We build and fit forearm prostheses for adults who have lost a hand below the elbow. We need our own battery-powered, muscle-controlled prosthetic hand, right side, to go on our forearm sockets.

1. Adult size: at most 200 mm from the forearm ring's rim to the longest fingertip, 95 mm across the knuckles and 650 g.
2. It plugs into our forearm ring: bore 45.0 mm, rim 49 mm across, 15 mm free depth. Four M3 screws, 90 degrees apart, enter radially from outside, 6.9 mm below the rim.
3. The forearm supplies 7.4 V and two muscle signals through a four-pole push-pull plug, size 0B, 7 A a pole, in the ring's centre.
4. Grips: thumb against index and middle finger, thumb against the side of the index, pointing, and carrying by a handle.
5. Every digit shuts from fully open within 1.3 s, unloaded.
6. Under power each fingertip lifts 0.5 kg and the thumb tip 1 kg.
7. A grip stays shut with the power off. It then bears 32 N on any one fingertip pad, or 40 N on the thumb's, in the opening direction, and carries an 8 kg bag.
8. The wearer can turn the palm through at least 160 degrees about the forearm. It stays where it is set up to 2.5 N m.
9. A finger knocked on its back or its end gives way and recovers without tools.
10. Daily wear with sweat and dust, no immersion. Gripping surfaces must not slip.
11. Our fitters can change one finger without taking another digit apart.
12. Volume: 300 hands a year.
13. We have a machine shop, electronics bench, printers and moulding room. Suppliers cast, forge, stamp, mould plastics, cut sheet, wind springs, heat-treat and coat.

# The design

**What one finger has to carry**

The tip bends with the knuckle, so a force on the pad works over more than the finger's length. The pad lies 45 + 28 = 73 mm from the knuckle, and the tip turns 1.19 times as fast as the knuckle when open. The effective lever is 73 + 1.19 x 28 = 106 mm.

- Lifting 0.5 kg: 4.9 N x 106 mm = 0.52 N m at the knuckle.
- Bearing 32 N with the power off: 3.4 N m.
- Thumb, 1 kg at 78 mm: 0.76 N m.

**Decisions**

1. **One motor for each digit.** Pointing needs one finger open while the others shut. One motor with a differential would need a lock for each finger. A motor inside the finger fails on width: the shell's waist is 13.2 mm, so a 12 mm motor leaves 0.6 mm a side. The finger motors therefore go in the palm. The thumb is thicker and holds its own.

2. **A self-locking screw.** A spur or bevel train would need a brake to hold 3.4 N m. A Tr 4 x 1 screw has a lead angle of 5.2 degrees against a friction angle of about 7.2, so it holds unpowered. The price is efficiency: about 35% of the work passes thread, bush and guide.

3. **The motor lies behind the screw.** In line, the 45 mm gearmotor would start at the block's end, 54 mm below the knuckle, and reach 99 mm. At most 84 mm lie between a knuckle and the chassis foot. A spur pair of 21 and 23 teeth, module 0.5, folds the drive back at 11 mm between centres, and it ends 61 mm below the knuckle. Its block is 14 mm wide, and the fingers stand 21 to 23 mm apart.

4. **Torque and speed.**
   - Finger, at the 1.2 A limit: 6 mN m x 16 x 23/21 x 0.76 = 80 mN m at the screw. Over a 1 mm lead at 35% that is 175 N in the links.
   - The crank arm is shortest with the finger open, 6.5 mm, which gives about 1.1 N m peak. Rated current, 0.72 A, gives about 0.66 N m against the 0.52 needed.
   - The thumb has a 20:1 gearhead and gives 1.02 N m rated against 0.76.
   - At 14,000 rpm the finger's nut moves 13.3 mm/s over 14.1 mm: 1.06 s. The thumb takes 12.17 / 10.65 = 1.14 s.

5. **The links give way.** Two links join nut and finger. Rigid links would pass a knock on to screw and knuckle. Each finger link instead hooks round the nut's pin, and a leaf spring with a nose latches it. Past about 50 N on the pair, the pin runs 14.2 mm up a slot and the finger folds. A spring lifts it, and the next grip latches it again. In grip the hook carries the load: 3.4 N m / 6.5 mm = 523 N, or 262 N a link. Its limb, 2.4 x 1.5 mm and 2.3 mm off the line of pull, sees about 490 MPa in bending and tension, so the links are stainless spring steel. The leaf's stress as it lets the pin past isn't shown, and must be worked out to set their temper.

6. **The screw's material.** The same 523 N gives 91 MPa in the 2.7 mm relief. The nut's eye sits 6.5 mm off the axis and adds bending, for an estimated 320 MPa in all. The screw is 17-4PH stainless in condition H1150 (yield about 725 MPa), and a 4 x 8 thrust bearing takes the pull; its static rating is still to be checked against 523 N.

7. **The tip follows by a crossed four-bar.** One flat link, anchored 5.5 mm from the knuckle axis, pulls on a pin 5 mm from the middle joint. A tendon would need tensioning. The return spring sits round this link and takes up the play.

8. **The thumb swings by hand.** A sixth motor would add 23.5 g before its gears. The wearer pushes the thumb through 68 degrees between two notches. The spring seats a roller with about 87 N in a 74 degree notch: 87 / tan 37 x 8.8 mm = 1.02 N m. One kilogram on the open thumb, 95 mm out, makes 0.93 N m. A Hall switch reports the position.

9. **A friction wrist.** It needs no motor and no lock to release. A disc spring of 830 N clamps two greased bronze faces with mean radii of 14 and 13 mm: 830 x 0.13 x 27 mm = 2.9 N m. The flange stays seated up to 830 N x 16 mm = 13.3 N m. An 8 kg bag at the knuckles, forearm level, makes about 7.4 N m. The hub is hollow for the lead, and a pin in a groove stops the turn at 180 degrees.

10. **Frame and skin.** A milled 7075 chassis carries the finger blocks, thumb mount, board and wrist. The covers carry no drive load, so they are 2 mm polyamide. Silicone covers the fingertips and the heel of the palm, and a silicone bellows closes the gap at the thumb.

**How each family is made at 300 hands a year**

- Shells, covers, thumb housing and tip cores: PA12 powder printing. It allows hollow shapes without moulds; moving gaps and walls must suit the process.
- Chassis, blocks, thumb bracket and mount: milled 7075, anodised except for the chassis. Inside corners take the cutter's radius.
- Links, tongues and motor plates: laser-cut, with their working holes reamed.
- Lead screws, pivot pins, bushes, wrist ring and hub: turned. Drive nuts: milled bronze. Friction washer: laser-cut bronze. Gears: hobbed.
- Caps, pad and bellows: moulded silicone, held by beads, studs and a lip, so no glue.
- Bought: gearmotors with encoders, thrust bearings, dowels, clips, screws, wrist socket, disc spring.

**Wiring**

Six wires run from each motor to its own plug on one board. Five motors take 5 x 0.72 = 3.6 A rated and 6 A at their limits. Two wires for each supply pole share that between 3 A contacts. At 6 A these have nothing in hand, and the board's own current comes on top: the firmware must cap the total. The thumb lead is held on thumb, bracket and chassis, so flexion and swing each bend their own free length.

**Order of assembly**

1. Fit buffer, nut, screw and thrust bearing into each block, then motor, plate, gears and clips.
2. Pin the links to the nut.
3. Build the tip with its coupling link and spring, pin it into the shell, then pin the finger to its block and links.
4. Build the wrist, set its nut, fit the socket and screw on the chassis.
5. Screw on the thumb and fingers, then plug in the wrist lead, fit the board and plug in the other leads.
6. Close the thumb housing and fit its tip and cap. Pass the palm cover over the thumb, then fit back cover, bellows, finger caps and pad.

To change a finger, the bellows and both covers come off, its plug is pulled and its block unscrewed.

**Check against the brief**

| Need | Verdict |
|---|---|
| 1. Size | Met: 178 mm from the rim, 85 mm across the knuckles |
| 1. Mass | To be weighed: the pieces add up to about 570 g, over our own allowance of 500 g but 80 g under the 650 g limit |
| 2, 3. Forearm ring and plug | Met: 44.9 mm plug-in diameter, 11.5 mm deep, four M3 threads 6.9 mm below the rim; 6 A peak of 7 A |
| 4. Grips | The joint ranges allow all four; contact to be worked out in the model and tested |
| 5. Closing time | Met: 1.06 s, thumb 1.14 s, calculated |
| 6. Lifting | Met by calculation; screw efficiency to be tested |
| 7. Power off | Self-locking by calculation; 32 N, 40 N and the bag to be tested |
| 8. Wrist | 180 degrees, met; about 2.9 N m, to be set and tested |
| 9. Knocks | Fingers: to be tested. The thumb gives way only sideways, over its detent |
| 10. Environment | Silicone on fingertips and palm, but a handle also bears on the glossy finger shells, which need a grip face; joints are open and the hand is not waterproof. Sweat and dust to be tested |
| 11. Finger change | Met |
| 12. Volume | Met: no process here needs a larger batch |

**Weak spots**

- The latch lets go at 50 x 6.5 / 106 = 3 N on the back of an open tip, so light knocks fold a finger.
- The thumb detent has only a tenth in hand over the rated load. A weak spring uses that up, so its force must be measured and the detent screw turned in to suit.
- The index and little finger blocks are each held along one side by two M2 screws. A sideways pull loads these hard, so they must be class 12.9, which the parts list doesn't state yet, and their load must be worked out.
- The wall beside the nut's thread is about 0.9 mm at its thinnest.
- After lacquer and screw play, a fully shut finger may clear the palm cover by only about 0.1 mm. Printing scatter can exceed that, so the cover's sockets must be deepened. The first hands must be checked there.

design.py (build123d, millimetres) builds the pieces and their assembly, and ends with product, the parts list, where each made piece names the folder of its shop programs. Its other words: bodies: what moves as one, the first standing still; joins: how the copies of a body hold; joints: a tree, each at 0 in the pose drawn; stops: copies that meet at the end of a range; loops: pins that close a linkage; couples: gears, screws, belts and cables; followers: pushed along until they touch; springs: their two ends; order: each copy with the way it comes from, and how far; show: about six seconds of the product at work; stands: false if it is held, hung or bolted down; mounted: what a wall, door or bench holds; slings: cloth or cord fast to two bodies; bends: pressed aside as the other moves; part_of: the larger machine; yearly: how many are made in a year; spec: the ratings, loads, sizes and flows of such a product; drives: what moves each axis; tools: tool points with their payload; harnesses: wires and cables with their ends, holds and runs, cut to length. Part 1 of 3:

FILE: design.py
"""Multi-grip myoelectric hand, right side: five lead-screw drives, a hand-set thumb swing and a friction wrist."""
import functools
import math

from build123d import *


# ---------------------------------------------------------------- fingers
FINGERS = {
    "index": (33.8, 108.5, 1.3, 12, "long"),
    "middle": (11, 108.5, -1, 5, "long"),
    "ring": (-11, 107, -2.5, 13, "long"),
    "little": (-32, 106, -3.5, 8, "little"),
}
PROXIMAL = {"long": 45, "little": 39}  # knuckle to middle joint
FINGER_RANGE = 90
CRANK_R, CRANK_ANGLE = 10, 35  # drive pin, from the finger's line toward the palm
ANCHOR_R, ANCHOR_ANGLE = 5.5, -40  # fixed pin of the coupling link
PULL_R, PULL_ANGLE, PULL_D, PULL_EYE_R = 5, 55, 3, 2.6  # its pin in the tongues
SPRING_D, SPRING_WIRE, SPRING_COILS, SPRING_FREE, SPRING_POCKET = 6.3, 0.6, 11, 27, 7.8  # round the coupling link
SPRING_SHOULDER, SPRING_SEAT = 14.4, 33  # down that link from its upper eye, with the finger open
SHOULDER_W, MANDREL_W, MANDREL_L = 6, 4.4, 8.5
CORE_PIN = (-1.8, 13)
PIVOT_D, PIN_D, RUN_D, CRANK_D, CRANK_RUN_D = 3, 2, 2.05, 2.5, 2.55
OVERSIZE, STUB_PRESS, KNURL, KNURL_L = 0.02, 0.03, 0.08, 2  # pins in metal are oversize, pins in polyamide knurled
PULL_PLAY, PIVOT_GRIP, PIVOT_HEAD_D, PIVOT_HEAD = 0.03, 12.6, 4, 0.6
PIVOT_SEAT, PIVOT_SLIP = 5.3, 0.02  # a pivot pin is oversize this far from its head, and undersize beyond
PIVOT_KEY, KEY_PLAY, PIVOT_SOCKET, PIVOT_SOCKET_DRILL = 1.5, 0.04, 1.4, 2  # socket for a 1.5 mm hex key
BUSH_D, BUSH_BORE, BUSH_L, BUSH_AT, BUSH_PRESS, BUSH_EDGE = 4.5, 3.05, 3, 3.25, 0.06, 0.3
KNUCKLE_BUSH_D, BONDED_SEAT = 6, 4.6
LINK_L, LINK_W, LINK_T, LINK_GAP = 28.5, 4.6, 1.5, 2.6
YIELD, YIELD_W = 14.2, 2.2  # slot in the drive links: a finger that is knocked hard folds right down
HOOK_W, HOOK_FLARE, HOOK_R, HOOK_SLIT = 3.5, (10, 14), (3.4, 2), (-0.5, 0.6)  # the slot's palm side hooks round the nut's pin
LEAF_ROOT, LEAF_TIP, LEAF_TAPER = 2.7, 2.1, 9  # its other side is a leaf spring
NOSE, NOSE_R, NOSE_RAMP = (0.2, 1.15), 0.3, 25  # whose nose latches the pin in the hook
SPACER_AT, SPACER_D = 9.5, 4
COUPLER_T, COUPLER_W, EYE_R = 2, 3.2, 2.3
TONGUE_T, LUG_GAP, FORK_W = 2, 2.4, 6.8
TONGUE_R, TANG_Y, TANG_TOP = 3.6, (-4.5, 1.1), 16.5
TANG_ROOM, EAR_ROOM = 0.3, 0.3  # both ways across a tongue's slot in the core, and round the sweep of its ear in the shell
NIB_Z, NIB_R = 9.5, 1  # a crush nib on each edge of the tang keeps the core from rocking on its pin
RIB_W, RIB_Z, CHANNEL, WINDOW_L, WINDOW_STEP, FORK_FLARE = 2.2, 5.5, (3, 6.4), 9.4, (1.6, 4.3), 0.6
WINDOW_SILL, WINDOW_R, CHEEK_BEVEL = 5.4, 0.9, (-4.4, 25)  # the fork's window narrows to a rounded sill; its cheeks are bevelled from this y, at this angle
CAP_WALL, CAP_RIM, CAP_STRETCH, CAP_EDGE, CORE_FOOT = 1.8, 7.8, 0.2, 0.8, 8.1
CAP_BEAD, CAP_BEAD_W, CAP_BEAD_PLAY = 0.8, 2.2, 0.1  # two beads inside each cap snap into grooves of its core
CAP_BEADS = {"long": (19.6, 25.2), "little": (19.4, 24.2), "thumb": (4, 11)}

# rows: z, half width, y at the palm side, y at the back, fullness
SHELL_ROWS = {
    "long": [(-8, 7, -1.2, 1.2, 3), (-7.4, 7.7, -3.2, 3.2, 3), (-5.7, 8.3, -5.7, 5.7, 3), (-3, 8.7, -7.5, 7.4, 3), (1, 8.9, -8.3, 8, 3),
             (8, 8.7, -8.5, 8, 3), (18, 7.6, -7.4, 7.6, 2.8), (28, 6.6, -6.7, 7.1, 2.7), (36, 6.9, -6.6, 6.7, 2.8), (43, 7.6, -5.8, 6, 3.2),
             (46.6, 7.7, -4.8, 4.9, 3.4), (48.7, 7.3, -3.1, 3.1, 3.4), (49.7, 6.4, -1.1, 1.1, 3.4)],
    "little": [(-8, 6.6, -1.2, 1.2, 3), (-7.4, 7.2, -3.2, 3.2, 3), (-5.7, 7.7, -5.7, 5.7, 3), (-3, 8, -7.5, 7.4, 3), (1, 8.2, -8.3, 8, 3),
               (8, 7.8, -8.5, 8, 3), (16, 6.7, -7.3, 7.5, 2.8), (24, 6, -6.7, 7, 2.7), (31, 6.3, -6.6, 6.6, 2.8), (37, 6.8, -5.7, 6, 3.2),
               (40.6, 6.9, -4.8, 4.9, 3.4), (42.7, 6.6, -3.1, 3.1, 3.4), (43.7, 5.8, -1.1, 1.1, 3.4)],
}
# rows of the tip caps, then the dome's height and its lean toward the palm
CAP_ROWS = {
    "long": ([(CAP_RIM, 7.8, -7, 7.2, 2.4), (11, 7.5, -7.8, 6.2, 2.3), (16, 7.2, -9.2, 4.8, 2.2), (22, 7.5, -12.2, 2.6, 2.2), (28, 7.6, -14.8, -0.4, 2.2)], 7.5, 2.2),
    "little": ([(CAP_RIM, 6.8, -6.8, 6.6, 2.4), (11, 6.5, -7.6, 5.6, 2.3), (16, 6.3, -8.8, 4.2, 2.2), (21, 6.5, -11, 2.2, 2.2), (26, 6.6, -13, -0.2, 2.2)], 6.5, 1.8),
    "thumb": ([(0, 8.6, -10, 10, 2.3), (5, 8.4, -9.6, 8.2, 2.3), (11, 8.6, -10.8, 5.8, 2.2), (17, 8.6, -12.2, 3.2, 2.2)], 8, 2),
}

# ---------------------------------------------------------------- drive, about the knuckle axis
BLOCK_W, BLOCK_FRONT, BLOCK_BACK, BLOCK_TOP = 14, -7, 2.9, -10
BLOCK_END = {"finger": -54, "thumb": -45}  # a finger's motor ends under the knuckle deck, the thumb's in the bellows
WAIST_W, WAISTS = 9, {"finger": [(-30, -20.5), (-46.5, -36)], "thumb": [(-30, -20.5)]}
LUG_R = 3.8
SCREW_Y, EYE_Y = -2, -8.5
SCREW_D, LEAD, SCREW_ROOT_D, THREAD_ANGLE = 4, 1, 2.8, 30  # trapezoidal Tr 4 x 1, root corners R0.1, greased for life
SCREW_STEEL = "stainless steel 17-4PH"  # bar in condition H1150, about 33 HRC, cut as sold
SCREW_TOP, THREAD_END = -12.5, -36.8
COLLAR_D, COLLAR_T, RELIEF_D, RELIEF_W = 6.5, 1, 2.7, 2
BORE_D, BORE_TOP, NUT_PLAY, NUT_L, BUFFER_CORD = 6, -11.4, 0.07, 10, 1
EYE_W, EYE_DROP, EYE_RISE, NUT_RIB, NUT_FILLET = 2.5, 2.2, 2.6, -3.9, 1
NUT_FLAT, REAM_SHORT, SLOT_TOP, SLOT_Y, EYE_WAY_END = -2.6, 0.6, -10.9, -4.4, -39.9
LINK_WAY = 6.2
# ways in the block's front for the links, their swing and the nut's eye: width, floor, end, top
BLOCK_WAYS = {kind: [(LINK_WAY, -5.4, -39.4, BLOCK_TOP + 4), (LINK_WAY, -4.9, -16, BLOCK_TOP + 4), (LINK_GAP, SLOT_Y, end - 3, SLOT_TOP)] for kind, end in BLOCK_END.items()}
BLOCK_SCREW_X, BLOCK_SCREW_Z = 5, (-17.5, -33)

# ---------------------------------------------------------------- bearings, gears and motor, from the block's end
BEARING_D, THRUST_BEARING_W, RACE_T = 8, 3.5, 1.1  # F4-8M
JOURNAL_D, END_FLOAT = 3.93, 0.2  # pressing the bush closes its bore by up to 0.02, which leaves 0.05 to run in
SCREW_BUSH_FLANGE, SCREW_BUSH_NECK, SCREW_BUSH_PLAY = 1.5, 2.9, 0.02
COLLAR_Z = SCREW_BUSH_FLANGE + END_FLOAT
SEAT_TOP = COLLAR_Z + COLLAR_T + THRUST_BEARING_W
PLATE_T, PLATE_SCREWS, PLATE_HOLE, PLATE_CLEARANCE = 1.5, [(5.2, -4.8), (-5.2, 0.8)], 6, 1.8
MODULE, PINION_TEETH, GEAR_TEETH, GEAR_W, BACKLASH, GEAR_PLAY = 0.5, 21, 23, 2.5, 0.04, 0.015
GEAR_TOP = -PLATE_T - 1.6
SHAFT_D, SHAFT_FLAT, SHAFT_END, GEAR_MOUTH = 3, 1, GEAR_TOP - GEAR_W - 1.5, 3.4
CLIP_GROOVE_D, CLIP_GROOVE_W, CLIP_D, CLIP_T = 2.3, 0.7, 6, 0.6  # DIN 6799
CLIP_Z = GEAR_TOP - GEAR_W - CLIP_GROOVE_W
MOTOR_Y = SCREW_Y + MODULE * (PINION_TEETH + GEAR_TEETH) / 2
MOTOR_D, MOTOR_PILOT, MOTOR_PCD, MOTOR_THREAD = 12, 5, 9, 3.2
GEARHEAD_L, CAN_L, ENCODER_L, ENCODER_D = 13, 28, 4, 10  # two-stage planetary gearhead, 12 x 28 motor, encoder
MOTOR_L = GEARHEAD_L + CAN_L + ENCODER_L
MOTOR_SCREWS = [(-MOTOR_PCD / 2, MOTOR_Y), (MOTOR_PCD / 2, MOTOR_Y)]
LEAD_OUT, LEAD_TAB = 7.3, 3  # the encoder's lead leaves a tab on its side

# ---------------------------------------------------------------- thumb
SWING_AT = (27.7, -15.7, 49.5)  # in the plane of the bellows' seat, so that it bends evenly
SWING_POSE, SWING_ENDS = 20, (-6, 62)  # opposed to index and middle finger, and lateral
THUMB_REACH, THUMB_OPEN, THUMB_RANGE, THUMB_START, THUMB_LINK_L = 26, 75, 75, 15, 26.6
BARREL_R, BARREL_Z, THUMB_FORK = 6.25, (-12.5, 4), -13.5
CAM_R, CAM_TOP = 8.3, -1.8  # the detent's cam and roller lie under the index finger's gears
BOLT_D, BOLT_L, BOLT_THREAD = 4, 20, 4
LUG_Z, MOUNT_LUG_R, LUG_PLAY = (-16.5, 7.4), 4.5, 0.05
MOUNT_X, MOUNT_Y = (-17.7, -5.6, 4, 5.6), (CAM_R + 0.2, 15.7, 31)  # from the swing axis
MOUNT_RIB, MOUNT_LUG_BACK = (-8.3, -2.7), 8.3  # the rib carries the upper lug, between the drives of middle and index finger
MOUNT_SHELF, MOUNT_REBATE, MOUNT_CORNER = -2.7, 2.9, 1.6  # room for the ends of their shafts
MOUNT_BEVEL, MOUNT_BEVEL_FROM = 7, 10.5  # room for the covers
MOUNT_SCREW_X, MOUNT_SCREW_Z = -13.7, (-12.7, -6)
STOP_REACH = 4.5  # of the bracket's two shoulders along the floor of the mount's gap
ROLLER_D, ROLLER_L, ROLLER_DROP, ROLLER_SLOT = 4, 8, 1.6, (4.1, 9.5, 1.5)
ROLLER_Z, ROLLER_FLOOR = -7.25, CAM_R + ROLLER_D + 0.15
NOTCH_APEX, NOTCH_ANGLE, NOTCH_R, NOTCH_CREST = 5.3, 74, 1.6, 0.8
NOTCH_PAST = 1  # each notch lies a degree past its stop, so the roller holds the bracket against it
DETENT_D, DETENT_WIRE, DETENT_COILS, DETENT_FREE, DETENT_L = 6.5, 1.3, 7, 18.6, 14.2
DETENT_SCREW_D, DETENT_SCREW_L, DETENT_THREAD, DETENT_DEPTH = 8, 5, 7, 20.7
MAGNET_AT, MAGNET_POCKET, HALL_SIZE = (0, 1), (4.1, 2), (3, 1.5, 4)
HALL_AT = (17, -11.25, SWING_AT[2] + MAGNET_AT[1])
BRACKET_TIE, BRACKET_TIE_D = (-3, -9), 3  # hole for the tie of the thumb's lead
TIE_POST, TIE_POST_AT, TIE_POST_BARB = (2.4, 2.4, 6), (-8.6, -1), 0.8  # post for its tie on the thumb
LEAD_NOTCH = (0.4, 11, 4.5)  # in which the lead turns back, under the cuff: from y, to y, depth
THUMB_TIP, THUMB_BEND, THUMB_WAY_END = (-0.5, -63), 16, -35.6
THUMB_TANG, THUMB_SCREW_Z = (5, 8, 7.5), -4
THUMB_ROWS = [(THUMB_TIP[1], 8.6, -10.1, 9.1, 2.3), (-57, 9.1, -10.4, 13.6, 2.5), (-50, 9.7, -10.9, 16.8, 3.1), (-41, 9.9, -11.9, 17, 3),
              (-30, 10.2, -13, 17, 3), (-18, 10.5, -13.6, 17.2, 3), (-10, 10.5, -13.6, 17.2, 3)]
RIM_Z, RIM_A, RIM_B, RIM_N, RIM_SEAT = 5, 15, 24.5, 2.4, 1.8
LIP, LIP_T, LEDGE_NOTCH = 1, 0.9, (5.5, 10.8, 20, 32)
KERB_W, KERB_H, KERB_FROM = 0.9, 1, -11  # kerbs inside the bellows keep its lip in the groove; they end clear of the bracket's stop
BELLOWS_WALL, BELLOWS_FOLDS, FOLD_DEPTH, FOLD_LAND = 1.1, 3, 1.5, 1.2
FLANK_SHIFT = 0.3  # inside, each fold is narrower by this a side, which gives its steep flanks their wall
FOLD_RISE = (4.5, 7, 3)  # at the sides, toward the wrist where it stretches most, toward the fingers
FOLD_SHARE = (0.5, 1.2, 1.25)  # of that rise, fold by fold: the first stays within the palm's rim
CUFF, CUFF_STRETCH, BEAD, BEAD_AT, BEAD_W = 5, 0.2, 0.6, 1.6, 1.8

# ---------------------------------------------------------------- palm
WALL, SPLIT_Y = 2, 2
# rows: z, x at the little finger's side, x at the thumb's side, y of the palm, y of the back, fullness
PALM_ROWS = [(13.5, -24.5, 24.5, -23.5, 23.5, 2), (22, -27, 28, -23.2, 23.5, 2.2), (33, -31, 37.3, -22, 23.5, 2.6), (47, -37.5, 42, -20, 23.3, 3.6),
             (60, -40.5, 43, -17.8, 21.3, 4.6), (75, -41.3, 43.2, -16.6, 19.3, 4.8), (88, -41.6, 43.4, -16.5, 18.6, 5), (94, -41.7, 43.5, -16.4, 18.5, 5.2)]
DECK_ROWS = [(97, -41.7, 43.5, -16.1, 18.5, 5.4), (99.5, -41.6, 43.4, -14.6, 18.3, 5.8), (101.5, -41.4, 43.2, -9.5, 17.9, 6), (104, -41, 43, -1.5, 16.8, 6),
             (107.5, -40.3, 42.3, 2.8, 14.6, 6), (110, -39, 41, 5.4, 12, 6), (111, -37, 39, 7.6, 9.8, 6)]
DECK_SLOT, DECK_SLOT_DEPTH = (-13.1, 3.6), 30  # of each finger's lugs and links
ARCH, ARCH_TILT = 3, 1.6  # the knuckle line drops toward both sides, more toward the little finger
THENAR_ROWS = [(-22.8, -24, 13, -16, 27, 2.4), (-16.8, -24, 16.5, -21, 32, 2.4), (-9.8, -23, 17.8, -23.5, 34, 2.4),
               (-3.8, -19.5, 17.8, -22.6, 32.8, 2.4), (0, -17.2, 17.2, -21.7, 31.7, 2.4)]
SOCKET_R, SOCKET_SIDES = 8.7, [(-9.3, 14), (-9.3, 9.3), (-9.3, 9.3), (-14, 8.6)]
SCALLOPS = [(-21.8, 102.8), (0, 104.6), (22.6, 104.8)]  # x and z of the hollows that leave a ledge before each finger
SCALLOP_R, SCALLOP_Y = 7, -11.5
SADDLE_FLARE, SADDLE_H, SADDLE_Z = 1.6, 7, 4.5  # saddles behind the fingers leave a pointed web between each two
LAP, LAP_PLAY, LAP_RUNS = 1.5, 0.2, [(-50, 0, 15, 91), (0, 50, 15, 25), (0, 50, 66, 91)]  # lip along the covers' seam
PALM_SCREWS = [(-23, 80.5), (0.5, 82.5), (23.5, 89)]
HEEL_SCREWS = [(-7.5, 21.8), (7.5, 21.8)]
BACK_SCREWS = [(0.5, 82.5), (-16, 21.8), (16, 21.8)]
BOSS_D, BOSS_FLOOR, HEAD_BORE = 6.4, 2.8, 4.4
COVER_HOLE = 2.4  # for the M2 screws of both covers, ISO 273 medium
PAD_OUTLINE = [(-52, 70), (-30, 70.6), (-17, 70.6), (-2, 68.4), (3.4, 66), (4.6, 60), (2.6, 51), (-5, 41.5), (-17, 34.8), (-28, 34.6), (-52, 33)]
PAD_PROUD, PAD_SUNK, PAD_END = 0.4, 0.8, -1
PAD_STUDS, STUD_D, STUD_HEAD = [(-27, 65), (-2, 63), (-24, 41), (-8, 46)], 3, (2.5, 1.2, 3.5)
EDGE_STUD_Y, EDGE_STUD_Z = -4.5, (39, 65)  # two more hold the end that wraps round the hand's edge
GEAR_ROOM = 0.6  # between a finger's gears and the covers

# ---------------------------------------------------------------- chassis and board
CHASSIS_FRONT, CHASSIS_BACK, POST_Y, POST_D = -10.5, -6.5, 9, 5.5
FOOT_Z, FOOT_W, CUTTER_R, CORNER_R = (18.5, 24.5), 37, 2.1, 3.3
FOOT_RELIEF = (26, 0.6)  # under the board's tongue: width, depth
CHASSIS_EDGE, THUMB_BAY, GEAR_POCKET_Y = FOOT_W / 2, 65, -8.7
CHASSIS_HEEL = [(-26, 56), (-26, 38), (-CHASSIS_EDGE, 29)]
SEAT, GEAR_POCKET = (BLOCK_W + 0.1, 51, -32.5), (10, 6.4)  # width, length, middle
TINE_TOP = -14.8  # from each knuckle
CHASSIS_WINDOW, LIGHTENING_WINDOW, TIE_HOLE = (-12.5, 2.5, 29, 44), (-17, -2.5, 55, 63.5), (-16.5, 38)
LEAD_CLIP_AT, LEAD_CLIP_D, LEAD_CLIP_W, LEAD_CLIP_T, LEAD_CLIP_REACH = (1.5, 56), 2.8, 5, 0.3, 4.7
MOUNT_SCREWS = [(SWING_AT[0] + MOUNT_SCREW_X, SWING_AT[2] + z) for z in MOUNT_SCREW_Z]
WRIST_SCREWS = [(x, y) for x in (-12, 12) for y in (-3.5, 3.5)]
BOARD_T = 1
BOARD_OUTLINE = [(-22, 25.4), (-12.2, 25.4), (-12.2, 19.2), (12.2, 19.2), (12.2, 25.4), (21.5, 25.4), (21.5, 45), (-26.2, 45), (-26.2, 39), (-22, 36.5)]
BOARD_SCREWS = [(-23, 41.5), (6, 33.8)]
BOARD_PLUGS = {"index": (15.6, 42.3), "middle": (5.6, 42.3), "ring": (-4.4, 42.3), "little": (-14.4, 42.3), "thumb": (-2.4, 42.2), "swing": (6.2, 42.2), "wrist": (-1.4, 30.8)}

# ---------------------------------------------------------------- wrist
WRIST_D, WRIST_RANGE, END_PLATE_T, RING_TOP = 44.9, 180, 1.4, 13  # the ring plugs into the forearm's 45 mm lamination ring, with 0.1 of play
RING_SHOULDER_D, RING_SHOULDER, SOCKET_SCREW_Z, SOCKET_SCREWS = 49, 1.5, 4.6, (45, 135, 225, 315)
RECESS_D, RECESS_TOP, RING_BORE = 36.2, 7, 21
SPIGOT_D, SPIGOT_END, SPIGOT_FLATS, SPIGOT_PITCH, SPIGOT_THREAD = 18, 1.8, 16, 1, 4.6  # M18 x 1
SPIGOT_PLAY = 0.1  # pressing the bush closes its bore by 0.035, which leaves 0.065 to run in
FLANGE_D, THRUST_D, THRUST_T, WASHER_PLAY = 42, 32, 1, 0.2
FLANGE_RELIEF, FLANGE_RIB = 2.2, 7  # the flange is thinned, except under the chassis and along a rib to the stop pin
PILOT_D, PILOT_H, FOOT_BORE, HUB_BORE, HUB_ROOM_D, HUB_ROOM_TOP = 14, 2.5, 12, 11.5, 13.4, 5.5
WRIST_BUSH_L, WRIST_BUSH_PRESS, PILOT_PLAY, WRIST_EDGE = 5.7, 0.05, 0.04, 0.4
DISC_D, DISC_BORE, DISC_H, WRIST_NUT_FLATS, WRIST_NUT_T = 35.5, 18.3, 1.2, 22, 3  # DIN 2093 C 35.5, as fitted
DISC_Z, FLATS_TOP = RECESS_TOP - THRUST_T - DISC_H, RING_TOP - WRIST_BUSH_L
WRIST_STOP_R, WRIST_GROOVE, END_SCREW_R = 18.2, 2.5, 20.1
END_SCREWS = [(END_SCREW_R, 0), (0, END_SCREW_R), (-END_SCREW_R, 0), (0, -END_SCREW_R)]
END_HOLE = 2  # for the connector plate's M1.6 screws, ISO 273 coarse
END_PLATE_D, PLUG_BOSS_D, PLUG_BOSS = 44.6, 12.8, 2.7
PLUG_D, PLUG_FLANGE_D, PLUG_FLANGE, PLUG_L, PLUG_DEPTH = 9, 10, 1.2, 20, 10  # push-pull socket, size 0B, M9 x 0.6
PLUG_PINS, PLUG_PIN_R = 4, 1.5

# tapped holes: size, thread depth, drilled depth
PIVOT_TAP, BLOCK_TAP, PLATE_TAP = (1.6, 3.8, 5), (2, 5.5, 7), (1.6, 4.3, 5.5)
COVER_TAP, END_TAP = (2, 5, 6.5), (1.6, 4.3, 5.5)
EDGE, LEAD_IN = 0.2, 0.3
PITCH = {1.6: 0.35, 2: 0.4, 3: 0.5, 8: 1.25}
UP = (Align.CENTER, Align.CENTER, Align.MIN)
DOWN = (Align.CENTER, Align.CENTER, Align.MAX)


# ================================================================ linkage
def polar(r, angle):
    """(y, z) of a point that leans from +z toward the palm side."""
    return (-r * math.sin(math.radians(angle)), r * math.cos(math.radians(angle)))


def plus(a, b):
    return (a[0] + b[0], a[1] + b[1])


def lean(a, b):
    return math.degrees(math.atan2(a[0] - b[0], b[1] - a[1]))


def eye_height(flex, link=LINK_L):
    """z of the nut's eye at a knuckle angle."""
    y, z = polar(CRANK_R, CRANK_ANGLE + flex)
    return z - math.sqrt(link**2 - (y - EYE_Y) ** 2)


CRANK, ANCHOR, PULL = polar(CRANK_R, CRANK_ANGLE), polar(ANCHOR_R, ANCHOR_ANGLE), polar(PULL_R, PULL_ANGLE)
TONGUE_HOLES = [((0, 0), PIVOT_D), (PULL, PIN_D), (CORE_PIN, PIN_D)]
THUMB_CRANK = plus((-THUMB_REACH, 0), polar(CRANK_R, CRANK_ANGLE + THUMB_START + 180 + THUMB_OPEN))


def coupler_length(length):
    return math.dist(ANCHOR, plus((0, length), PULL))


def middle_angle(length, flex):
    """The middle joint's angle that the crossed four-bar gives."""
    joint, link = polar(length, flex), coupler_length(length)
    span = math.dist(ANCHOR, joint)
    return lean(ANCHOR, joint) + math.degrees(math.acos((link**2 - span**2 - PULL_R**2) / (2 * span * PULL_R))) - PULL_ANGLE - flex


def at(point, x=0):
    return Pos(x, *point)


def coupler_frame(size, flex):
    """The coupling link's upper eye in the shell; z runs along the link."""
    length = PROXIMAL[size]
    pull = plus((0, length), polar(PULL_R, PULL_ANGLE + middle_angle(length, flex)))
    return at(pull) * Rot(lean(polar(ANCHOR_R, ANCHOR_ANGLE - flex), pull), 0, 0)


def spring_seat(size):
    return Plane(coupler_frame(size, 0) * Pos(0, 0, -SPRING_SEAT))


def spring_room(size, flex):
    """From the seat in the shell to the coupling link's shoulder."""
    return spring_seat(size).to_local_coords((coupler_frame(size, flex) * Pos(0, 0, -SPRING_SHOULDER)).position).Z


KNUCKLES = [Pos(x, 0, z) * Rot(0, fan, 0) for x, z, fan, _, _ in FINGERS.values()]
SIZES = [finger[4] for finger in FINGERS.values()]
SPRING_L = round(min(spring_room(size, flex) for *_, flex, size in FINGERS.values()) - 0.05, 2)
SWING = Pos(*SWING_AT) * Rot(0, 0, SWING_POSE)
THUMB_ON_BRACKET = Pos(0, -THUMB_REACH, 0) * Rot(180 + THUMB_OPEN, 0, 0)
TIP_ON_THUMB = at(THUMB_TIP) * Rot(-THUMB_BEND, 0, 0) * Rot(0, 180, 0)
RIM = Pos(0, -RIM_SEAT, 0) * Rot(90, 0, 0)  # z out of the thumb opening
BLOCK_SIDES = [(-1,), (-1, 1), (-1, 1), (1,)]  # the sides on which each block meets a tine of the chassis
BLOCK_SCREWS = [k * Pos(side * BLOCK_SCREW_X, CHASSIS_FRONT, z) for k, sides in zip(KNUCKLES, BLOCK_SIDES) for side in sides for z in BLOCK_SCREW_Z]


# ================================================================ sculpted bodies
def section(z, x0, x1, y0, y1, n, count=24, warp=None):
    """A closed outline across z; n is 2 for an ellipse and 6 for a nearly square one."""
    points = []
    for k in range(count):
        c, s = math.cos(turn := 2 * math.pi * (k + count // 4 - 0.5) / count), math.sin(turn)
        r = (abs(c) ** n + abs(s) ** n) ** (-1 / n)
        x, y = (x0 + x1 + (x1 - x0) * r * c) / 2, (y0 + y1 + (y1 - y0) * r * s) / 2
        points.append(Vector(x, y, z + (warp(x, y, z) if warp else 0)))
    return Wire([Edge.make_spline(points, periodic=True, parameters=list(range(count + 1)))])


def even(rows, count):
    """Rows at even steps, on curves that pass through the given ones and never overshoot them."""
    steps = [math.hypot(b[0] - a[0], max(abs(v - u) for u, v in zip(a[1:5], b[1:5]))) for a, b in zip(rows, rows[1:])]
    rates = [[(v - u) / h for u, v in zip(a, b)] for a, b, h in zip(rows, rows[1:], steps)]
    slopes = [rates[0], *([2 * p * q / (p + q) if p * q > 0 else 0 for p, q in zip(a, b)] for a, b in zip(rates, rates[1:])), rates[-1]]
    out = []
    for i in range(count):
        s, k = i * sum(steps) / (count - 1), 0
        while k < len(steps) - 1 and s > steps[k]:
            s, k = s - steps[k], k + 1
        t, h = s / steps[k], steps[k]
        out.append([(1 + 2 * t) * (1 - t) ** 2 * a + t * (1 - t) ** 2 * h * p + t * t * (3 - 2 * t) * b + t * t * (t - 1) * h * q
                    for a, b, p, q in zip(rows[k], rows[k + 1], slopes[k], slopes[k + 1])])
    return out


def body(rows, steps=20, count=24, warp=None):
    return Solid.make_loft([section(*row, count, warp) for row in even(rows, steps)])


def centred(rows):
    return [(z, -half, half, y0, y1, n) for z, half, y0, y1, n in rows]


def inset(rows, wall):
    return [(z, x0 + wall, x1 - wall, y0 + wall, y1 - wall, n) for z, x0, x1, y0, y1, n in rows]


def ease(value, start, end):
    t = min(max((value - start) / (end - start), 0), 1)
    return t * t * (3 - 2 * t)


@functools.cache
def tip_body(size, wall=0, past=0):
    """A fingertip, or with a wall the room inside its cap."""
    rows, dome, forward = CAP_ROWS[size]
    rows = inset(centred(rows), wall)
    z, _, half, y0, y1, n = rows[-1]
    for angle in (20, 40, 60, 74, 84):
        wide, high = math.cos(math.radians(angle)), math.sin(math.radians(angle))
        y, deep = (y0 + y1) / 2 - forward * high * (1 - wall / dome), (y1 - y0) / 2 * wide
        rows.append((z + (dome - wall) * high, -half * wide, half * wide, y - deep, y + deep, n))
    return body([(rows[0][0] - past, *rows[0][1:]), *rows[1:]], 18, 16)


def cap_skin(size):
    with BuildPart() as skin:
        add(tip_body(size))
        fillet(skin.faces().sort_by(Axis.Z)[0].edges(), CAP_EDGE)
    return skin.part


def grooved_tip(size, wall, play=0):
    """The room inside a cap with its two beads, or with less wall and some play the core that it grips."""
    outside, floor = tip_body(size, wall, 1), tip_body(size, wall + CAP_BEAD, 1)
    with BuildPart() as beads:
        with Locations(*[(0, 0, z) for z in CAP_BEADS[size]]):
            Box(40, 40, CAP_BEAD_W + 2 * play)
        add(floor, mode=Mode.SUBTRACT)
    return outside - beads.part


def knuckle_arch(x, y, z):
    across = x / PALM_ROWS[-1][2]
    return ease(z, 75, 96) * (ARCH_TILT * across - ARCH * across**2 * (1 - ease(z, 98, 110.5)))


@functools.cache
def palm_body():
    return body(PALM_ROWS + DECK_ROWS, 44, 40, knuckle_arch)


@functools.cache
def palm_layer(depth):
    """All that lies deeper than this under the palm's skin, up to the knuckle deck."""
    rows = inset(PALM_ROWS, depth)
    return body([(rows[0][0] - 1, *rows[0][1:]), *rows], 24, 40, lambda x, y, z: ease(z, 75, 93) * ARCH_TILT * x / PALM_ROWS[-1][2])


@functools.cache
def thenar_body(wall=0):
    rows = inset(THENAR_ROWS, wall)
    return SWING * RIM * body(rows[:-1] if wall else rows, 8)


def rim_outline(less, y):
    return RIM * section(-y, less - RIM_A, RIM_A - less, RIM_Z - RIM_B + less, RIM_Z + RIM_B - less, RIM_N)


@functools.cache
def thumb_body():
    slope = math.tan(math.radians(THUMB_BEND))
    return body(centred(THUMB_ROWS), 16, 24, lambda x, y, z: -slope * (y - THUMB_TIP[0]) * ease(z, -44, THUMB_TIP[1]))


@functools.cache
def bellows_body(wall=0):
    """The folds from the palm's rim to the cuff on the thumb, or with a wall the room inside them."""
    _, half, y0, y1, n = THUMB_ROWS[-1]
    cuff_a, cuff_b, cuff_y = half + BELLOWS_WALL - CUFF_STRETCH, (y1 - y0) / 2 + BELLOWS_WALL - CUFF_STRETCH, (y0 + y1) / 2
    start, end = (RIM * Pos(0, RIM_Z, 0.5)).position, (THUMB_ON_BRACKET * Pos(0, cuff_y, BLOCK_TOP + 0.5)).position

    def ring(t, less, along=0, share=0):
        rise = [share * height for height in FOLD_RISE]
        a, b = RIM_A + (cuff_a - RIM_A) * t - less + rise[0], RIM_B + (cuff_b - RIM_B) * t - less
        return Pos(start + (end - start) * t) * Rot(90 - (90 - THUMB_OPEN) * t, 0, 0) * section(along, -a, a, -b - rise[1], b + rise[2], RIM_N + (n - RIM_N) * t)

    count, shift = 2 * BELLOWS_FOLDS, FLANK_SHIFT if wall else 0
    crest, valley = ((FOLD_LAND / 2 + side * shift) / (end - start).length for side in (-1, 1))
    folds = [ring(k / count + side * crest, wall, share=FOLD_SHARE[k // 2]) if k % 2 else ring(k / count + side * valley, wall + FOLD_DEPTH)
             for k in range(1, count) for side in (-1, 1)]
    if wall:
        lip = [ring(0, wall, -1.5 - RIM_SEAT)]
        cuff = [ring(1, wall + bead, 0.5 + along) for bead, along in ((0, BEAD_AT), (BEAD, BEAD_AT + 0.1), (BEAD, BEAD_AT + BEAD_W - 0.6), (0, BEAD_AT + BEAD_W), (0, CUFF + 1))]
    else:
        lip = [ring(0, -LIP, -0.5 - RIM_SEAT), ring(0, -LIP, -0.5 - RIM_SEAT + LIP_T - 0.2), ring(0, 0, -0.5 - RIM_SEAT + LIP_T)]
        cuff = [ring(1, 0, 0.5 + CUFF)]
    return Solid.make_loft([*lip, ring(0, wall, shift), *folds, ring(1, wall, -shift), *cuff], ruled=True)


def side_plane(x=0):
    return Plane.YZ.offset(x)


def front_plane(y):
    """Sketches in x and z; it faces the palm side."""
    return Plane.XZ.offset(-y)


def belt(a, ra, b, rb):
    """The corners of the web between the tangents of two circles."""
    way, spread = math.atan2(b[1] - a[1], b[0] - a[0]), math.acos((ra - rb) / math.dist(a, b))
    return [(c[0] + r * math.cos(way + s * spread), c[1] + r * math.sin(way + s * spread)) for c, r, s in ((a, ra, 1), (a, ra, -1), (b, rb, -1), (b, rb, 1))]


def tapped(d, thread, drilled):
    """A tapped hole at each current place: the thread at its major diameter, and the tap drill beyond it."""
    Cylinder(d / 2, thread, align=DOWN, mode=Mode.SUBTRACT)
    Cylinder((d - PITCH[d]) / 2, drilled, align=DOWN, mode=Mode.SUBTRACT)


def lead_in(d, edge=LEAD_IN):
    """A chamfer on the mouth of a bore at each current place; z points out of the bore."""
    Cone(d / 2 - edge, d / 2 + edge, 2 * edge, align=DOWN, mode=Mode.SUBTRACT)


def box_corners(u0, u1, v0, v1):
    return [(u0, v0), (u1, v0), (u1, v1), (u0, v1)]


# ================================================================ shells, tips and covers
def shell_holes(size):
    return [((0, 0), KNUCKLE_BUSH_D), ((0, PROXIMAL[size]), BUSH_D), (CRANK, CRANK_D)]


def make_proximal_shell(size="long"):
    length = PROXIMAL[size]
    sill, step = length - WINDOW_L, length - WINDOW_STEP[1]
    with BuildPart() as shell:
        add(body(centred(SHELL_ROWS[size]), 34))
        with BuildSketch(side_plane()):  # room for the knuckle's lugs
            Polygon((-10, -10), (10, -10), (10, 7), (-1, 7), (-2.5, RIB_Z), (-10, RIB_Z), align=None)
        extrude(amount=FORK_W / 2, both=True, mode=Mode.SUBTRACT)
        with BuildSketch(side_plane(RIB_W / 2), side_plane(-LINK_WAY / 2)) as slots:  # a slot for each drive link
            Polygon(*box_corners(-11, CRANK[0] + LINK_W / 2 + 0.4, 0, CRANK[1] + LINK_W / 2 + 0.4), align=None)
            fillet(slots.vertices().group_by(Axis.Y)[-1].sort_by(Axis.X)[-1], 2)
        extrude(amount=(LINK_WAY - RIB_W) / 2, mode=Mode.SUBTRACT)
        with BuildSketch(spring_seat(size)):  # channel of the coupling link
            Rectangle(*CHANNEL)
        extrude(amount=SPRING_SEAT - coupler_length(length), mode=Mode.SUBTRACT)
        with BuildSketch(spring_seat(size)):  # pocket of the spring
            SlotOverall(SPRING_POCKET, SPRING_D + 0.4, rotation=90)
        extrude(amount=SPRING_SEAT - WINDOW_STEP[1], mode=Mode.SUBTRACT)
        with BuildSketch(side_plane()):  # fork
            Polygon(*box_corners(-9, 9, step, length + 8), align=None)
        extrude(amount=FORK_W / 2, both=True, mode=Mode.SUBTRACT)
        with BuildSketch(front_plane(CHEEK_BEVEL[0])) as window:  # its window, with a step behind the coupling link
            Polygon((0, sill), (WINDOW_SILL / 2, sill), (FORK_W / 2, step), (FORK_W / 2, length + 8), (0, length + 8), align=None)
            mirror(about=Plane.YZ)
            fillet(window.vertices().group_by(Axis.Y)[0], WINDOW_R)
        extrude(amount=CHEEK_BEVEL[0] - WINDOW_STEP[0], mode=Mode.SUBTRACT)
        extrude(window.sketch, amount=4, taper=-CHEEK_BEVEL[1], mode=Mode.SUBTRACT)
        with BuildSketch(side_plane()), Locations((0, length)):  # sweep of the tongues' ears inside the cheeks
            Circle(PULL_R + EYE_R + EAR_ROOM)
            split(bisect_by=Plane.YZ.offset(WINDOW_STEP[0]), keep=Keep.BOTTOM)
        extrude(amount=FORK_W / 2, both=True, mode=Mode.SUBTRACT)
        with BuildSketch(front_plane(0)):  # lead-ins of both forks
            with Locations((0, SHELL_ROWS[size][0][0]), (0, SHELL_ROWS[size][-1][0])):
                RegularPolygon(FORK_W / 2 + FORK_FLARE, 4)
        extrude(amount=10, both=True, mode=Mode.SUBTRACT)
        with BuildSketch(side_plane()):
            for centre, d in shell_holes(size):
                with Locations(centre):
                    Circle(d / 2)
            with Locations(polar(ANCHOR_R, ANCHOR_ANGLE - 8)):  # the anchor pin is pressed through here
                Circle(1.4)
        extrude(amount=12, both=True, mode=Mode.SUBTRACT)
    return shell.part


def make_little_shell():
    return make_proximal_shell("little")


def make_tip_cap(size="long"):
    skin, room = cap_skin(size), grooved_tip(size, CAP_WALL)
    with BuildPart() as cap:
        add(skin)
        add(room, mode=Mode.SUBTRACT)
    return cap.part


def make_little_cap():
    return make_tip_cap("little")


def make_thumb_cap():
    return make_tip_cap("thumb")


def make_tip_core(size="long"):
    grooved = grooved_tip(size, CAP_WALL - CAP_STRETCH, CAP_BEAD_PLAY)
    with BuildPart() as core:
        add(grooved)
        split(bisect_by=Plane.XY.offset(CORE_FOOT))
        with BuildSketch(side_plane((LUG_GAP - TANG_ROOM) / 2), side_plane(-(LUG_GAP + TANG_ROOM) / 2 - TONGUE_T)):
            Polygon(*box_corners(TANG_Y[0] - TANG_ROOM / 2, TANG_Y[1] + TANG_ROOM / 2, 0, TANG_TOP + 0.2), align=None)
        extrude(amount=TONGUE_T + TANG_ROOM, mode=Mode.SUBTRACT)
        with BuildSketch(side_plane()):
            with Locations(CORE_PIN):
                Circle(PIN_D / 2)
        extrude(amount=10, both=True, mode=Mode.SUBTRACT)
    return core.part


def make_little_core():
    return make_tip_core("little")


def make_thumb_core():
    grooved = grooved_tip("thumb", CAP_WALL - CAP_STRETCH, CAP_BEAD_PLAY)
    with BuildPart() as core:
        add(grooved)
        split(bisect_by=Plane.XY)
        Box(*THUMB_TANG, align=DOWN)
        chamfer(core.edges().group_by(Axis.Z)[0], 0.5)
        with Locations(side_plane()), Locations((0, THUMB_SCREW_Z)):
            Hole(1.1)
    return core.part


def thumb_half(side):
    floor = BLOCK_END["thumb"] + CLIP_Z
    with BuildPart() as half:
        add(thumb_body())
        with BuildSketch(Plane.XY.offset(BLOCK_TOP - BEAD_AT)):  # groove for the bead of the bellows' cuff
            Circle(30)
            add(Face(section(0, *inset(centred(THUMB_ROWS), BEAD)[-1][1:])), mode=Mode.SUBTRACT)
        extrude(amount=-BEAD_W, mode=Mode.SUBTRACT)
        with BuildSketch(Plane.XY.offset(BLOCK_TOP + 1)):  # block, motor and plate
            Polygon(*box_corners(-BLOCK_W / 2 - 0.2, BLOCK_W / 2 + 0.2, BLOCK_FRONT, MOTOR_Y), align=None)
            with Locations((0, MOTOR_Y - 0.9)):
                Circle(BLOCK_W / 2 + 0.2)
        extrude(amount=floor - BLOCK_TOP - 1, mode=Mode.SUBTRACT)
        with Locations((0, SCREW_Y, floor)):  # gear
            Cylinder(BLOCK_W / 2 + 0.15, GEAR_TOP - CLIP_Z + 0.6, align=UP, mode=Mode.SUBTRACT)
        with Locations((0, SCREW_Y, floor), (0, MOTOR_Y, floor)):  # shaft ends and their clips
            Cylinder(CLIP_D / 2 + 0.5, CLIP_Z - SHAFT_END + 0.6, align=DOWN, mode=Mode.SUBTRACT)
        with BuildSketch(side_plane()):  # way of the drive links
            Polygon((-12.1, BLOCK_TOP + 1), (-11.05, THUMB_WAY_END), (0, THUMB_WAY_END), (0, BLOCK_TOP + 1), align=None)
        extrude(amount=LINK_WAY / 2, both=True, mode=Mode.SUBTRACT)
        with BuildSketch(side_plane()):  # notch for the lead's turn
            Polygon(*box_corners(*LEAD_NOTCH[:2], BLOCK_TOP - LEAD_NOTCH[2], BLOCK_TOP + 1), align=None)
        extrude(amount=-12, mode=Mode.SUBTRACT)
        with Locations((*TIE_POST_AT, BLOCK_TOP)):  # post of the lead's tie, with a barb that keeps it on
            Box(*TIE_POST, align=UP)
            with Locations((0, -TIE_POST_BARB, TIE_POST[2])):
                Box(*TIE_POST[:2], 1.2, align=DOWN)
        with Locations(TIP_ON_THUMB * Pos(0, 0, 1)):
            Box(THUMB_TANG[0] + 0.1, THUMB_TANG[1] + 0.1, THUMB_TANG[2] + 1.2, align=DOWN, mode=Mode.SUBTRACT)
        split(bisect_by=side_plane(), keep=Keep.TOP if side > 0 else Keep.BOTTOM)
        with Locations(front_plane(BLOCK_FRONT - 1.5)), Locations(*[(side * BLOCK_SCREW_X, z) for z in BLOCK_SCREW_Z]):
            Cylinder(HEAD_BORE / 2, 8, align=UP, mode=Mode.SUBTRACT)
            Cylinder(1.1, 3, align=DOWN, mode=Mode.SUBTRACT)
        with Locations(TIP_ON_THUMB * Pos(0, 0, THUMB_SCREW_Z) * Rot(0, -90 * side, 0)):  # cross screw, and its insert
            Cylinder(1.1 if side > 0 else 1.5, 12, align=UP, mode=Mode.SUBTRACT)
            if side > 0:
                with Locations((0, 0, 5.5)):
                    Cylinder(HEAD_BORE / 2, 8, align=UP, mode=Mode.SUBTRACT)
    return half.part


def make_thumb_outer_half():
    return thumb_half(1)


def make_thumb_inner_half():
    return thumb_half(-1)


def make_thumb_bellows():
    with BuildPart() as bellows:
        add(bellows_body())
        add(bellows_body(BELLOWS_WALL), mode=Mode.SUBTRACT)
    return bellows.part


@functools.cache
def pad_prism():
    with BuildPart() as prism:
        with BuildSketch(front_plane(PAD_END)):
            with BuildLine():
                Spline(*PAD_OUTLINE)
                Line(PAD_OUTLINE[-1], PAD_OUTLINE[0])
            make_face()
        extrude(amount=30, dir=(0, -1, 0))
    return prism.part


@functools.cache
def pad_studs():
    """Studs whose tapered heads snap behind the palm cover's wall."""
    inside = palm_layer(WALL)
    with BuildPart() as studs:
        seats = [Pos(inside.find_intersection_points(Axis((x, -40, z), (0, 1, 0)))[0][0]) * Rot(-90, 0, 0) for x, z in PAD_STUDS]
        seats += [Pos(inside.find_intersection_points(Axis((-50, EDGE_STUD_Y, z), (1, 0, 0)))[0][0]) * Rot(0, 90, 0) for z in EDGE_STUD_Z]
        with Locations(*seats), Locations((0, 0, STUD_HEAD[2] / 5)):
            Cone(*STUD_HEAD)
        add(inside, mode=Mode.INTERSECT)
        with Locations(*seats), Locations((0, 0, 1)):
            Cylinder(STUD_D / 2, 6, align=DOWN)
    return studs.part


def make_palm_pad():
    prism, studs = pad_prism(), pad_studs()
    with BuildPart() as pad:
        add(palm_layer(-PAD_PROUD))
        add(prism, mode=Mode.INTERSECT)
        add(palm_layer(PAD_SUNK) - studs, mode=Mode.SUBTRACT)
    return pad.part


def finger_socket(left, right):
    """The hollow in the knuckle deck in which a finger's base turns."""
    with BuildPart() as socket:
        with BuildSketch(side_plane(left)) as outline:
            Polygon(*box_corners(-22, SOCKET_R, -SOCKET_R, 12), align=None)
            fillet(outline.vertices().group_by(Axis.Y)[0].sort_by(Axis.X)[-1], SOCKET_R)
        extrude(amount=right - left)
        fillet(socket.edges().filter_by(Axis.X, reverse=True), 3)
    return socket.part


def lip_kerb():
    """Along both long sides of the thumb opening: the lip goes into its groove toe first, and its heel drops behind the kerb."""
    with BuildPart() as kerb:
        extrude(Face(rim_outline(BELLOWS_WALL + 0.05, RIM_SEAT)), amount=KERB_H, dir=(0, -1, 0))
        extrude(Face(rim_outline(0, RIM_SEAT)), amount=KERB_W, dir=(0, 1, 0))
        extrude(Face(rim_outline(BELLOWS_WALL + 0.05 + KERB_W, 5)), amount=12, dir=(0, -1, 0), mode=Mode.SUBTRACT)
        with BuildSketch(front_plane(0)):
            Polygon(*box_corners(-2 * RIM_A, 2 * RIM_A, KERB_FROM, LEDGE_NOTCH[2]), align=None)
        extrude(amount=5, both=True, mode=Mode.INTERSECT)
    return kerb.part

@functools.cache
def palm_shell():
    """The hollow skin from which both covers are cut."""
    sockets = [finger_socket(*sides) for sides in SOCKET_SIDES]
    kerb = lip_kerb()
    with BuildPart() as shell:
        add(palm_body())
        add(thenar_body())
        add(palm_layer(WALL), mode=Mode.SUBTRACT)
        add(thenar_body(WALL), mode=Mode.SUBTRACT)
        out = (SWING * RIM).z_axis.direction
        extrude(Face(SWING * rim_outline(-LIP - 0.7, RIM_SEAT + 1.1)), amount=RIM_SEAT + 0.6, dir=out)  # ledge behind the rim
        with BuildSketch(Plane(SWING * front_plane(0).location)):  # its notch for the index finger's links
            Polygon(*box_corners(*LEDGE_NOTCH), align=None)
        extrude(amount=-2, mode=Mode.SUBTRACT)
        extrude(Face(SWING * rim_outline(BELLOWS_WALL, 5)), amount=12, dir=out, mode=Mode.SUBTRACT)  # thumb opening
        extrude(Face(SWING * rim_outline(-0.05, RIM_SEAT)), amount=12, dir=out, mode=Mode.SUBTRACT)  # seat of the bellows
        extrude(Face(SWING * rim_outline(-LIP - 0.05, RIM_SEAT)), amount=LIP_T, dir=out, mode=Mode.SUBTRACT)  # groove of its lip
        add(SWING * kerb)
        for knuckle, size, socket, sides in zip(KNUCKLES, SIZES, sockets, SOCKET_SIDES):
            add(knuckle * socket, mode=Mode.SUBTRACT)
            with BuildSketch(Plane(knuckle * Pos(0, 0, SADDLE_Z) * front_plane(0).location)):  # saddle
                Ellipse(min(map(abs, sides)) + SADDLE_FLARE, SADDLE_H)
            extrude(amount=-20, mode=Mode.SUBTRACT)
            with BuildSketch(Plane(knuckle * Pos(0, sum(DECK_SLOT) / 2, 0))):  # slot of the lugs and links
                RectangleRounded(FORK_W + 0.2, DECK_SLOT[1] - DECK_SLOT[0], 0.6)
            extrude(amount=-DECK_SLOT_DEPTH, mode=Mode.SUBTRACT)
            with BuildSketch(Plane(knuckle * Pos(0, 0, BLOCK_TOP + 0.3))):  # room of the drive
                half = BLOCK_W / 2 + 0.3
                Polygon((-half, BLOCK_BACK + 0.3), (-half, BLOCK_FRONT - 0.3), (half, BLOCK_FRONT - 0.3), (half, BLOCK_BACK + 0.3),
                        (MOTOR_D / 2 + 0.3, MOTOR_Y), (-MOTOR_D / 2 - 0.3, MOTOR_Y), align=None)
                with Locations((0, MOTOR_Y)):
                    Circle(MOTOR_D / 2 + 0.4)
            extrude(amount=BLOCK_END["finger"] + GEAR_TOP - BLOCK_TOP - 0.3, mode=Mode.SUBTRACT)
            with BuildSketch(Plane(knuckle * Pos(0, 0, BLOCK_END["finger"]))):  # room of its gears
                gear, pinion = (((0, y), MODULE * (teeth + 2) / 2 + GEAR_ROOM) for y, teeth in ((SCREW_Y, GEAR_TEETH), (MOTOR_Y, PINION_TEETH)))
                Polygon(*belt(*gear, *pinion), align=None)
                for centre, radius in (gear, pinion):
                    with Locations(centre):
                        Circle(radius)
            extrude(amount=CLIP_Z, mode=Mode.SUBTRACT)
            with BuildSketch(Plane(knuckle * Pos(0, MOTOR_Y, BLOCK_END["finger"] + MOTOR_L + 0.4))):  # room of the encoder and its tab
                half, tab, seam = ENCODER_D / 2 + 0.4, LEAD_OUT + 1.7, SPLIT_Y - MOTOR_Y
                Circle(half)
                Polygon(*box_corners(-half, half, seam, 0), align=None)
                Polygon(*box_corners(*((0, tab) if size == "little" else (-tab, 0)), seam, LEAD_TAB / 2 + 0.5), align=None)
            extrude(amount=-ENCODER_L - 4, mode=Mode.SUBTRACT)
        with Locations(*[Pos(x, SCALLOP_Y, z) * Rot(0, -90, 0) for x, z in SCALLOPS]):
            Sphere(SCALLOP_R, mode=Mode.SUBTRACT)
    return shell.part


def front_share(play):
    """What lies before the seam, with the inner half of the wall lapping past it."""
    with BuildPart() as share:
        with BuildSketch(front_plane(SPLIT_Y - 1)):
            for x0, x1, z0, z1 in LAP_RUNS:
                Polygon(*box_corners(x0, x1, z0 - play, z1 + play), align=None)
        extrude(amount=-1 - LAP - play)
        add(palm_layer((WALL + LAP_PLAY) / 2 - play), mode=Mode.INTERSECT)
        with Locations(front_plane(SPLIT_Y)):
            Box(120, 240, 40, align=UP)
    return share.part


def make_palm_cover():
    skin, recess, share = palm_shell(), pad_prism() - palm_layer(PAD_SUNK), front_share(0)
    with BuildPart() as cover:
        with Locations(front_plane(CHASSIS_FRONT)), Locations(*PALM_SCREWS, *HEEL_SCREWS):  # bosses
            Cylinder(HEAD_BORE / 2, 2, align=UP)
            with Locations((0, 0, 1.8)):
                Cylinder(BOSS_D / 2, 14, align=UP)
        add(palm_layer(WALL / 2), mode=Mode.INTERSECT)
        add(skin)
        add(share, mode=Mode.INTERSECT)
        add(recess, mode=Mode.SUBTRACT)
        with Locations(front_plane(PAD_END)), Locations(*PAD_STUDS):
            Cylinder(STUD_D / 2 + 0.02, 30, align=UP, mode=Mode.SUBTRACT)
        with Locations(side_plane()), Locations(*[(EDGE_STUD_Y, z) for z in EDGE_STUD_Z]):
            Cylinder(STUD_D / 2 + 0.02, 50, align=DOWN, mode=Mode.SUBTRACT)
        with Locations(front_plane(CHASSIS_FRONT - BOSS_FLOOR)), Locations(*PALM_SCREWS, *HEEL_SCREWS):
            Cylinder(HEAD_BORE / 2, 14, align=UP, mode=Mode.SUBTRACT)
            Cylinder(COVER_HOLE / 2, BOSS_FLOOR, align=DOWN, mode=Mode.SUBTRACT)
    return cover.part


def make_back_cover():
    skin, share = palm_shell(), front_share(LAP_PLAY)
    with BuildPart() as cover:
        with Locations(front_plane(POST_Y)), Locations(*BACK_SCREWS):  # pillars
            Cylinder(BOSS_D / 2, 16, align=DOWN)
        add(palm_layer(WALL / 2), mode=Mode.INTERSECT)
        add(skin)
        add(share, mode=Mode.SUBTRACT)
        with Locations(front_plane(POST_Y + BOSS_FLOOR)), Locations(*BACK_SCREWS):
            Cylinder(HEAD_BORE / 2, 14, align=DOWN, mode=Mode.SUBTRACT)
            Cylinder(COVER_HOLE / 2, BOSS_FLOOR, align=UP, mode=Mode.SUBTRACT)
    return cover.part


# ================================================================ finger linkage
def link_holes():
    """The holes of the crank pin and the spacer; the two links of a pair lie the same way up."""
    Hole(CRANK_RUN_D / 2)
    with Locations((0, -SPACER_AT)):
        Hole(PIN_D / 2)
    with Locations(Pos(0, -SPACER_AT, LINK_T), Pos(0, -SPACER_AT) * Rot(180, 0, 0)):
        lead_in(PIN_D)


def make_drive_link():
    """The nut's pin pulls in the hook and pushes on the leaf's nose, until a knock forces it past that into the slot."""
    half, slot, end = LINK_W / 2, YIELD_W / 2, -LINK_L - HOOK_W
    neck, root = (-s for s in HOOK_FLARE)
    with BuildPart() as link:
        with BuildSketch() as outline:
            Polygon((-half, 0), (-half, neck), (-HOOK_W, root), (-HOOK_W, end), (LEAF_TIP, end), (LEAF_TIP, root - LEAF_TAPER), (LEAF_ROOT, root), (half, neck), (half, 0), align=None)
            for corner, radius in zip((-HOOK_W, LEAF_TIP), HOOK_R):
                fillet(outline.vertices().sort_by_distance((corner, end, 0))[0], radius)
            Circle(half)
            with Locations((0, YIELD / 2 - LINK_L)):
                SlotCenterToCenter(YIELD, YIELD_W, rotation=90, mode=Mode.SUBTRACT)
            with Locations((0, -LINK_L)):
                Polygon(*box_corners(0, LINK_W, *HOOK_SLIT), align=None, mode=Mode.SUBTRACT)
                Polygon(NOSE, (slot, HOOK_SLIT[1]), (slot, NOSE[1] + (slot - NOSE[0]) / math.tan(math.radians(NOSE_RAMP))), align=None)
            fillet(outline.vertices().sort_by_distance((NOSE[0], NOSE[1] - LINK_L, 0))[0], NOSE_R)
        extrude(amount=LINK_T)
        link_holes()
    return link.part


def make_thumb_link():
    with BuildPart() as link:
        with BuildSketch(), Locations((0, -THUMB_LINK_L / 2)):
            SlotCenterToCenter(THUMB_LINK_L, LINK_W, rotation=90)
        extrude(amount=LINK_T)
        link_holes()
        with Locations((0, -THUMB_LINK_L)):
            Hole(RUN_D / 2)
    return link.part


def make_coupling_link(size="long"):
    """The origin is in the upper eye."""
    anchor, mandrel = -coupler_length(PROXIMAL[size]), -SPRING_SHOULDER - MANDREL_L
    with BuildPart() as link:
        with BuildSketch():
            Polygon((0, anchor), (COUPLER_W / 2, anchor), (COUPLER_W / 2, mandrel - 1.5), (MANDREL_W / 2, mandrel), (MANDREL_W / 2, -SPRING_SHOULDER),
                    (SHOULDER_W / 2, -SPRING_SHOULDER), (SHOULDER_W / 2, 0.8 - SPRING_SHOULDER), (COUPLER_W / 2, 2.6 - SPRING_SHOULDER), (COUPLER_W / 2, 0), (0, 0), align=None)
            mirror(about=Plane.YZ)
            Circle(PULL_EYE_R)
            with Locations((0, anchor)):
                Circle(EYE_R)
        extrude(amount=COUPLER_T)
        Hole(PULL_D / 2)
        with Locations((0, anchor)):
            Hole(RUN_D / 2)
    return link.part


def make_little_coupling_link():
    return make_coupling_link("little")


def make_tongue():
    with BuildPart() as tongue:
        with BuildSketch() as outline:
            Polygon((TANG_Y[0], PULL[1]), (0, 0), (TONGUE_R, 0), (TONGUE_R, CORE_FOOT - 0.7), (TANG_Y[1], CORE_FOOT - 0.1), (TANG_Y[1], TANG_TOP), (TANG_Y[0], TANG_TOP), align=None)
            fillet(outline.vertices().group_by(Axis.Y)[-1], 1.5)
            Circle(TONGUE_R)
            Polygon(*belt((0, 0), TONGUE_R, PULL, EYE_R), align=None)
            with Locations(PULL):
                Circle(EYE_R)
            with Locations((sum(TANG_Y) / 2, NIB_Z)):
                SlotOverall(TANG_Y[1] - TANG_Y[0] + TANG_ROOM, 2 * NIB_R)
        extrude(amount=TONGUE_T)
        for centre, d in TONGUE_HOLES:
            with Locations(centre):
                Hole(d / 2)
            with Locations(Pos(*centre, TONGUE_T), Pos(*centre) * Rot(180, 0, 0)):
                lead_in(d)
    return tongue.part


def sleeve(outside, bore, length, edge=0):
    with BuildPart() as ring:
        Cylinder(outside / 2, length, align=UP)
        if edge:
            chamfer(ring.edges().filter_by(GeomType.CIRCLE), edge)
        if bore:
            Hole(bore / 2)
    return ring.part


def shouldered_pin(d, gap, stub):
    """Two plates are pressed onto its stubs, up to the shoulders that set their gap."""
    with BuildPart() as pin:
        Cylinder((PIN_D + STUB_PRESS) / 2, gap + 2 * stub)
        chamfer(pin.edges().filter_by(GeomType.CIRCLE), EDGE)
        Cylinder(d / 2, gap)
    return pin.part


def make_link_spacer():
    return shouldered_pin(SPACER_D, LINK_GAP, LINK_T)


def make_pull_pin():
    return shouldered_pin(PULL_D - PULL_PLAY, LUG_GAP, TONGUE_T)


def make_pivot_bush():
    return sleeve(BUSH_D + BUSH_PRESS, BUSH_BORE, BUSH_L, BUSH_EDGE)


def make_knuckle_bush():
    return sleeve(KNUCKLE_BUSH_D + BUSH_PRESS, BUSH_BORE, BUSH_L, BUSH_EDGE)


def make_pivot_pin():
    """It is pressed into the first lug or tongue, so only the bushes turn on it."""
    seat, shank = (PIVOT_D + OVERSIZE) / 2, (PIVOT_D - PIVOT_SLIP) / 2
    with BuildPart() as pin:
        Cylinder(shank, PIVOT_GRIP, align=UP)
        Cylinder(seat, PIVOT_SEAT, align=UP)
        Cylinder(PIVOT_HEAD_D / 2, PIVOT_HEAD, align=DOWN)
        ends = pin.edges().filter_by(GeomType.CIRCLE).group_by(Axis.Z)
        chamfer(ends[0] + ends[-1], EDGE)
        with Locations((0, 0, PIVOT_GRIP)):
            tapped(*PIVOT_TAP)
        with BuildSketch(Plane.XY.offset(-PIVOT_HEAD)):  # a key holds it while its screw is turned
            RegularPolygon((PIVOT_KEY + KEY_PLAY) / 2, 6, major_radius=False)
        extrude(amount=PIVOT_SOCKET, mode=Mode.SUBTRACT)
        with Locations((0, 0, -PIVOT_HEAD)):
            Cylinder(PIVOT_KEY / 2, PIVOT_SOCKET_DRILL, align=UP, mode=Mode.SUBTRACT)
    return pin.part


def make_return_spring():
    return sleeve(SPRING_D, SPRING_D - 2 * SPRING_WIRE, SPRING_L)


# ================================================================ drive
def lug_holes(kind):
    return [((0, 0), PIVOT_D), *[(ANCHOR, PIN_D)] * (kind == "finger")]
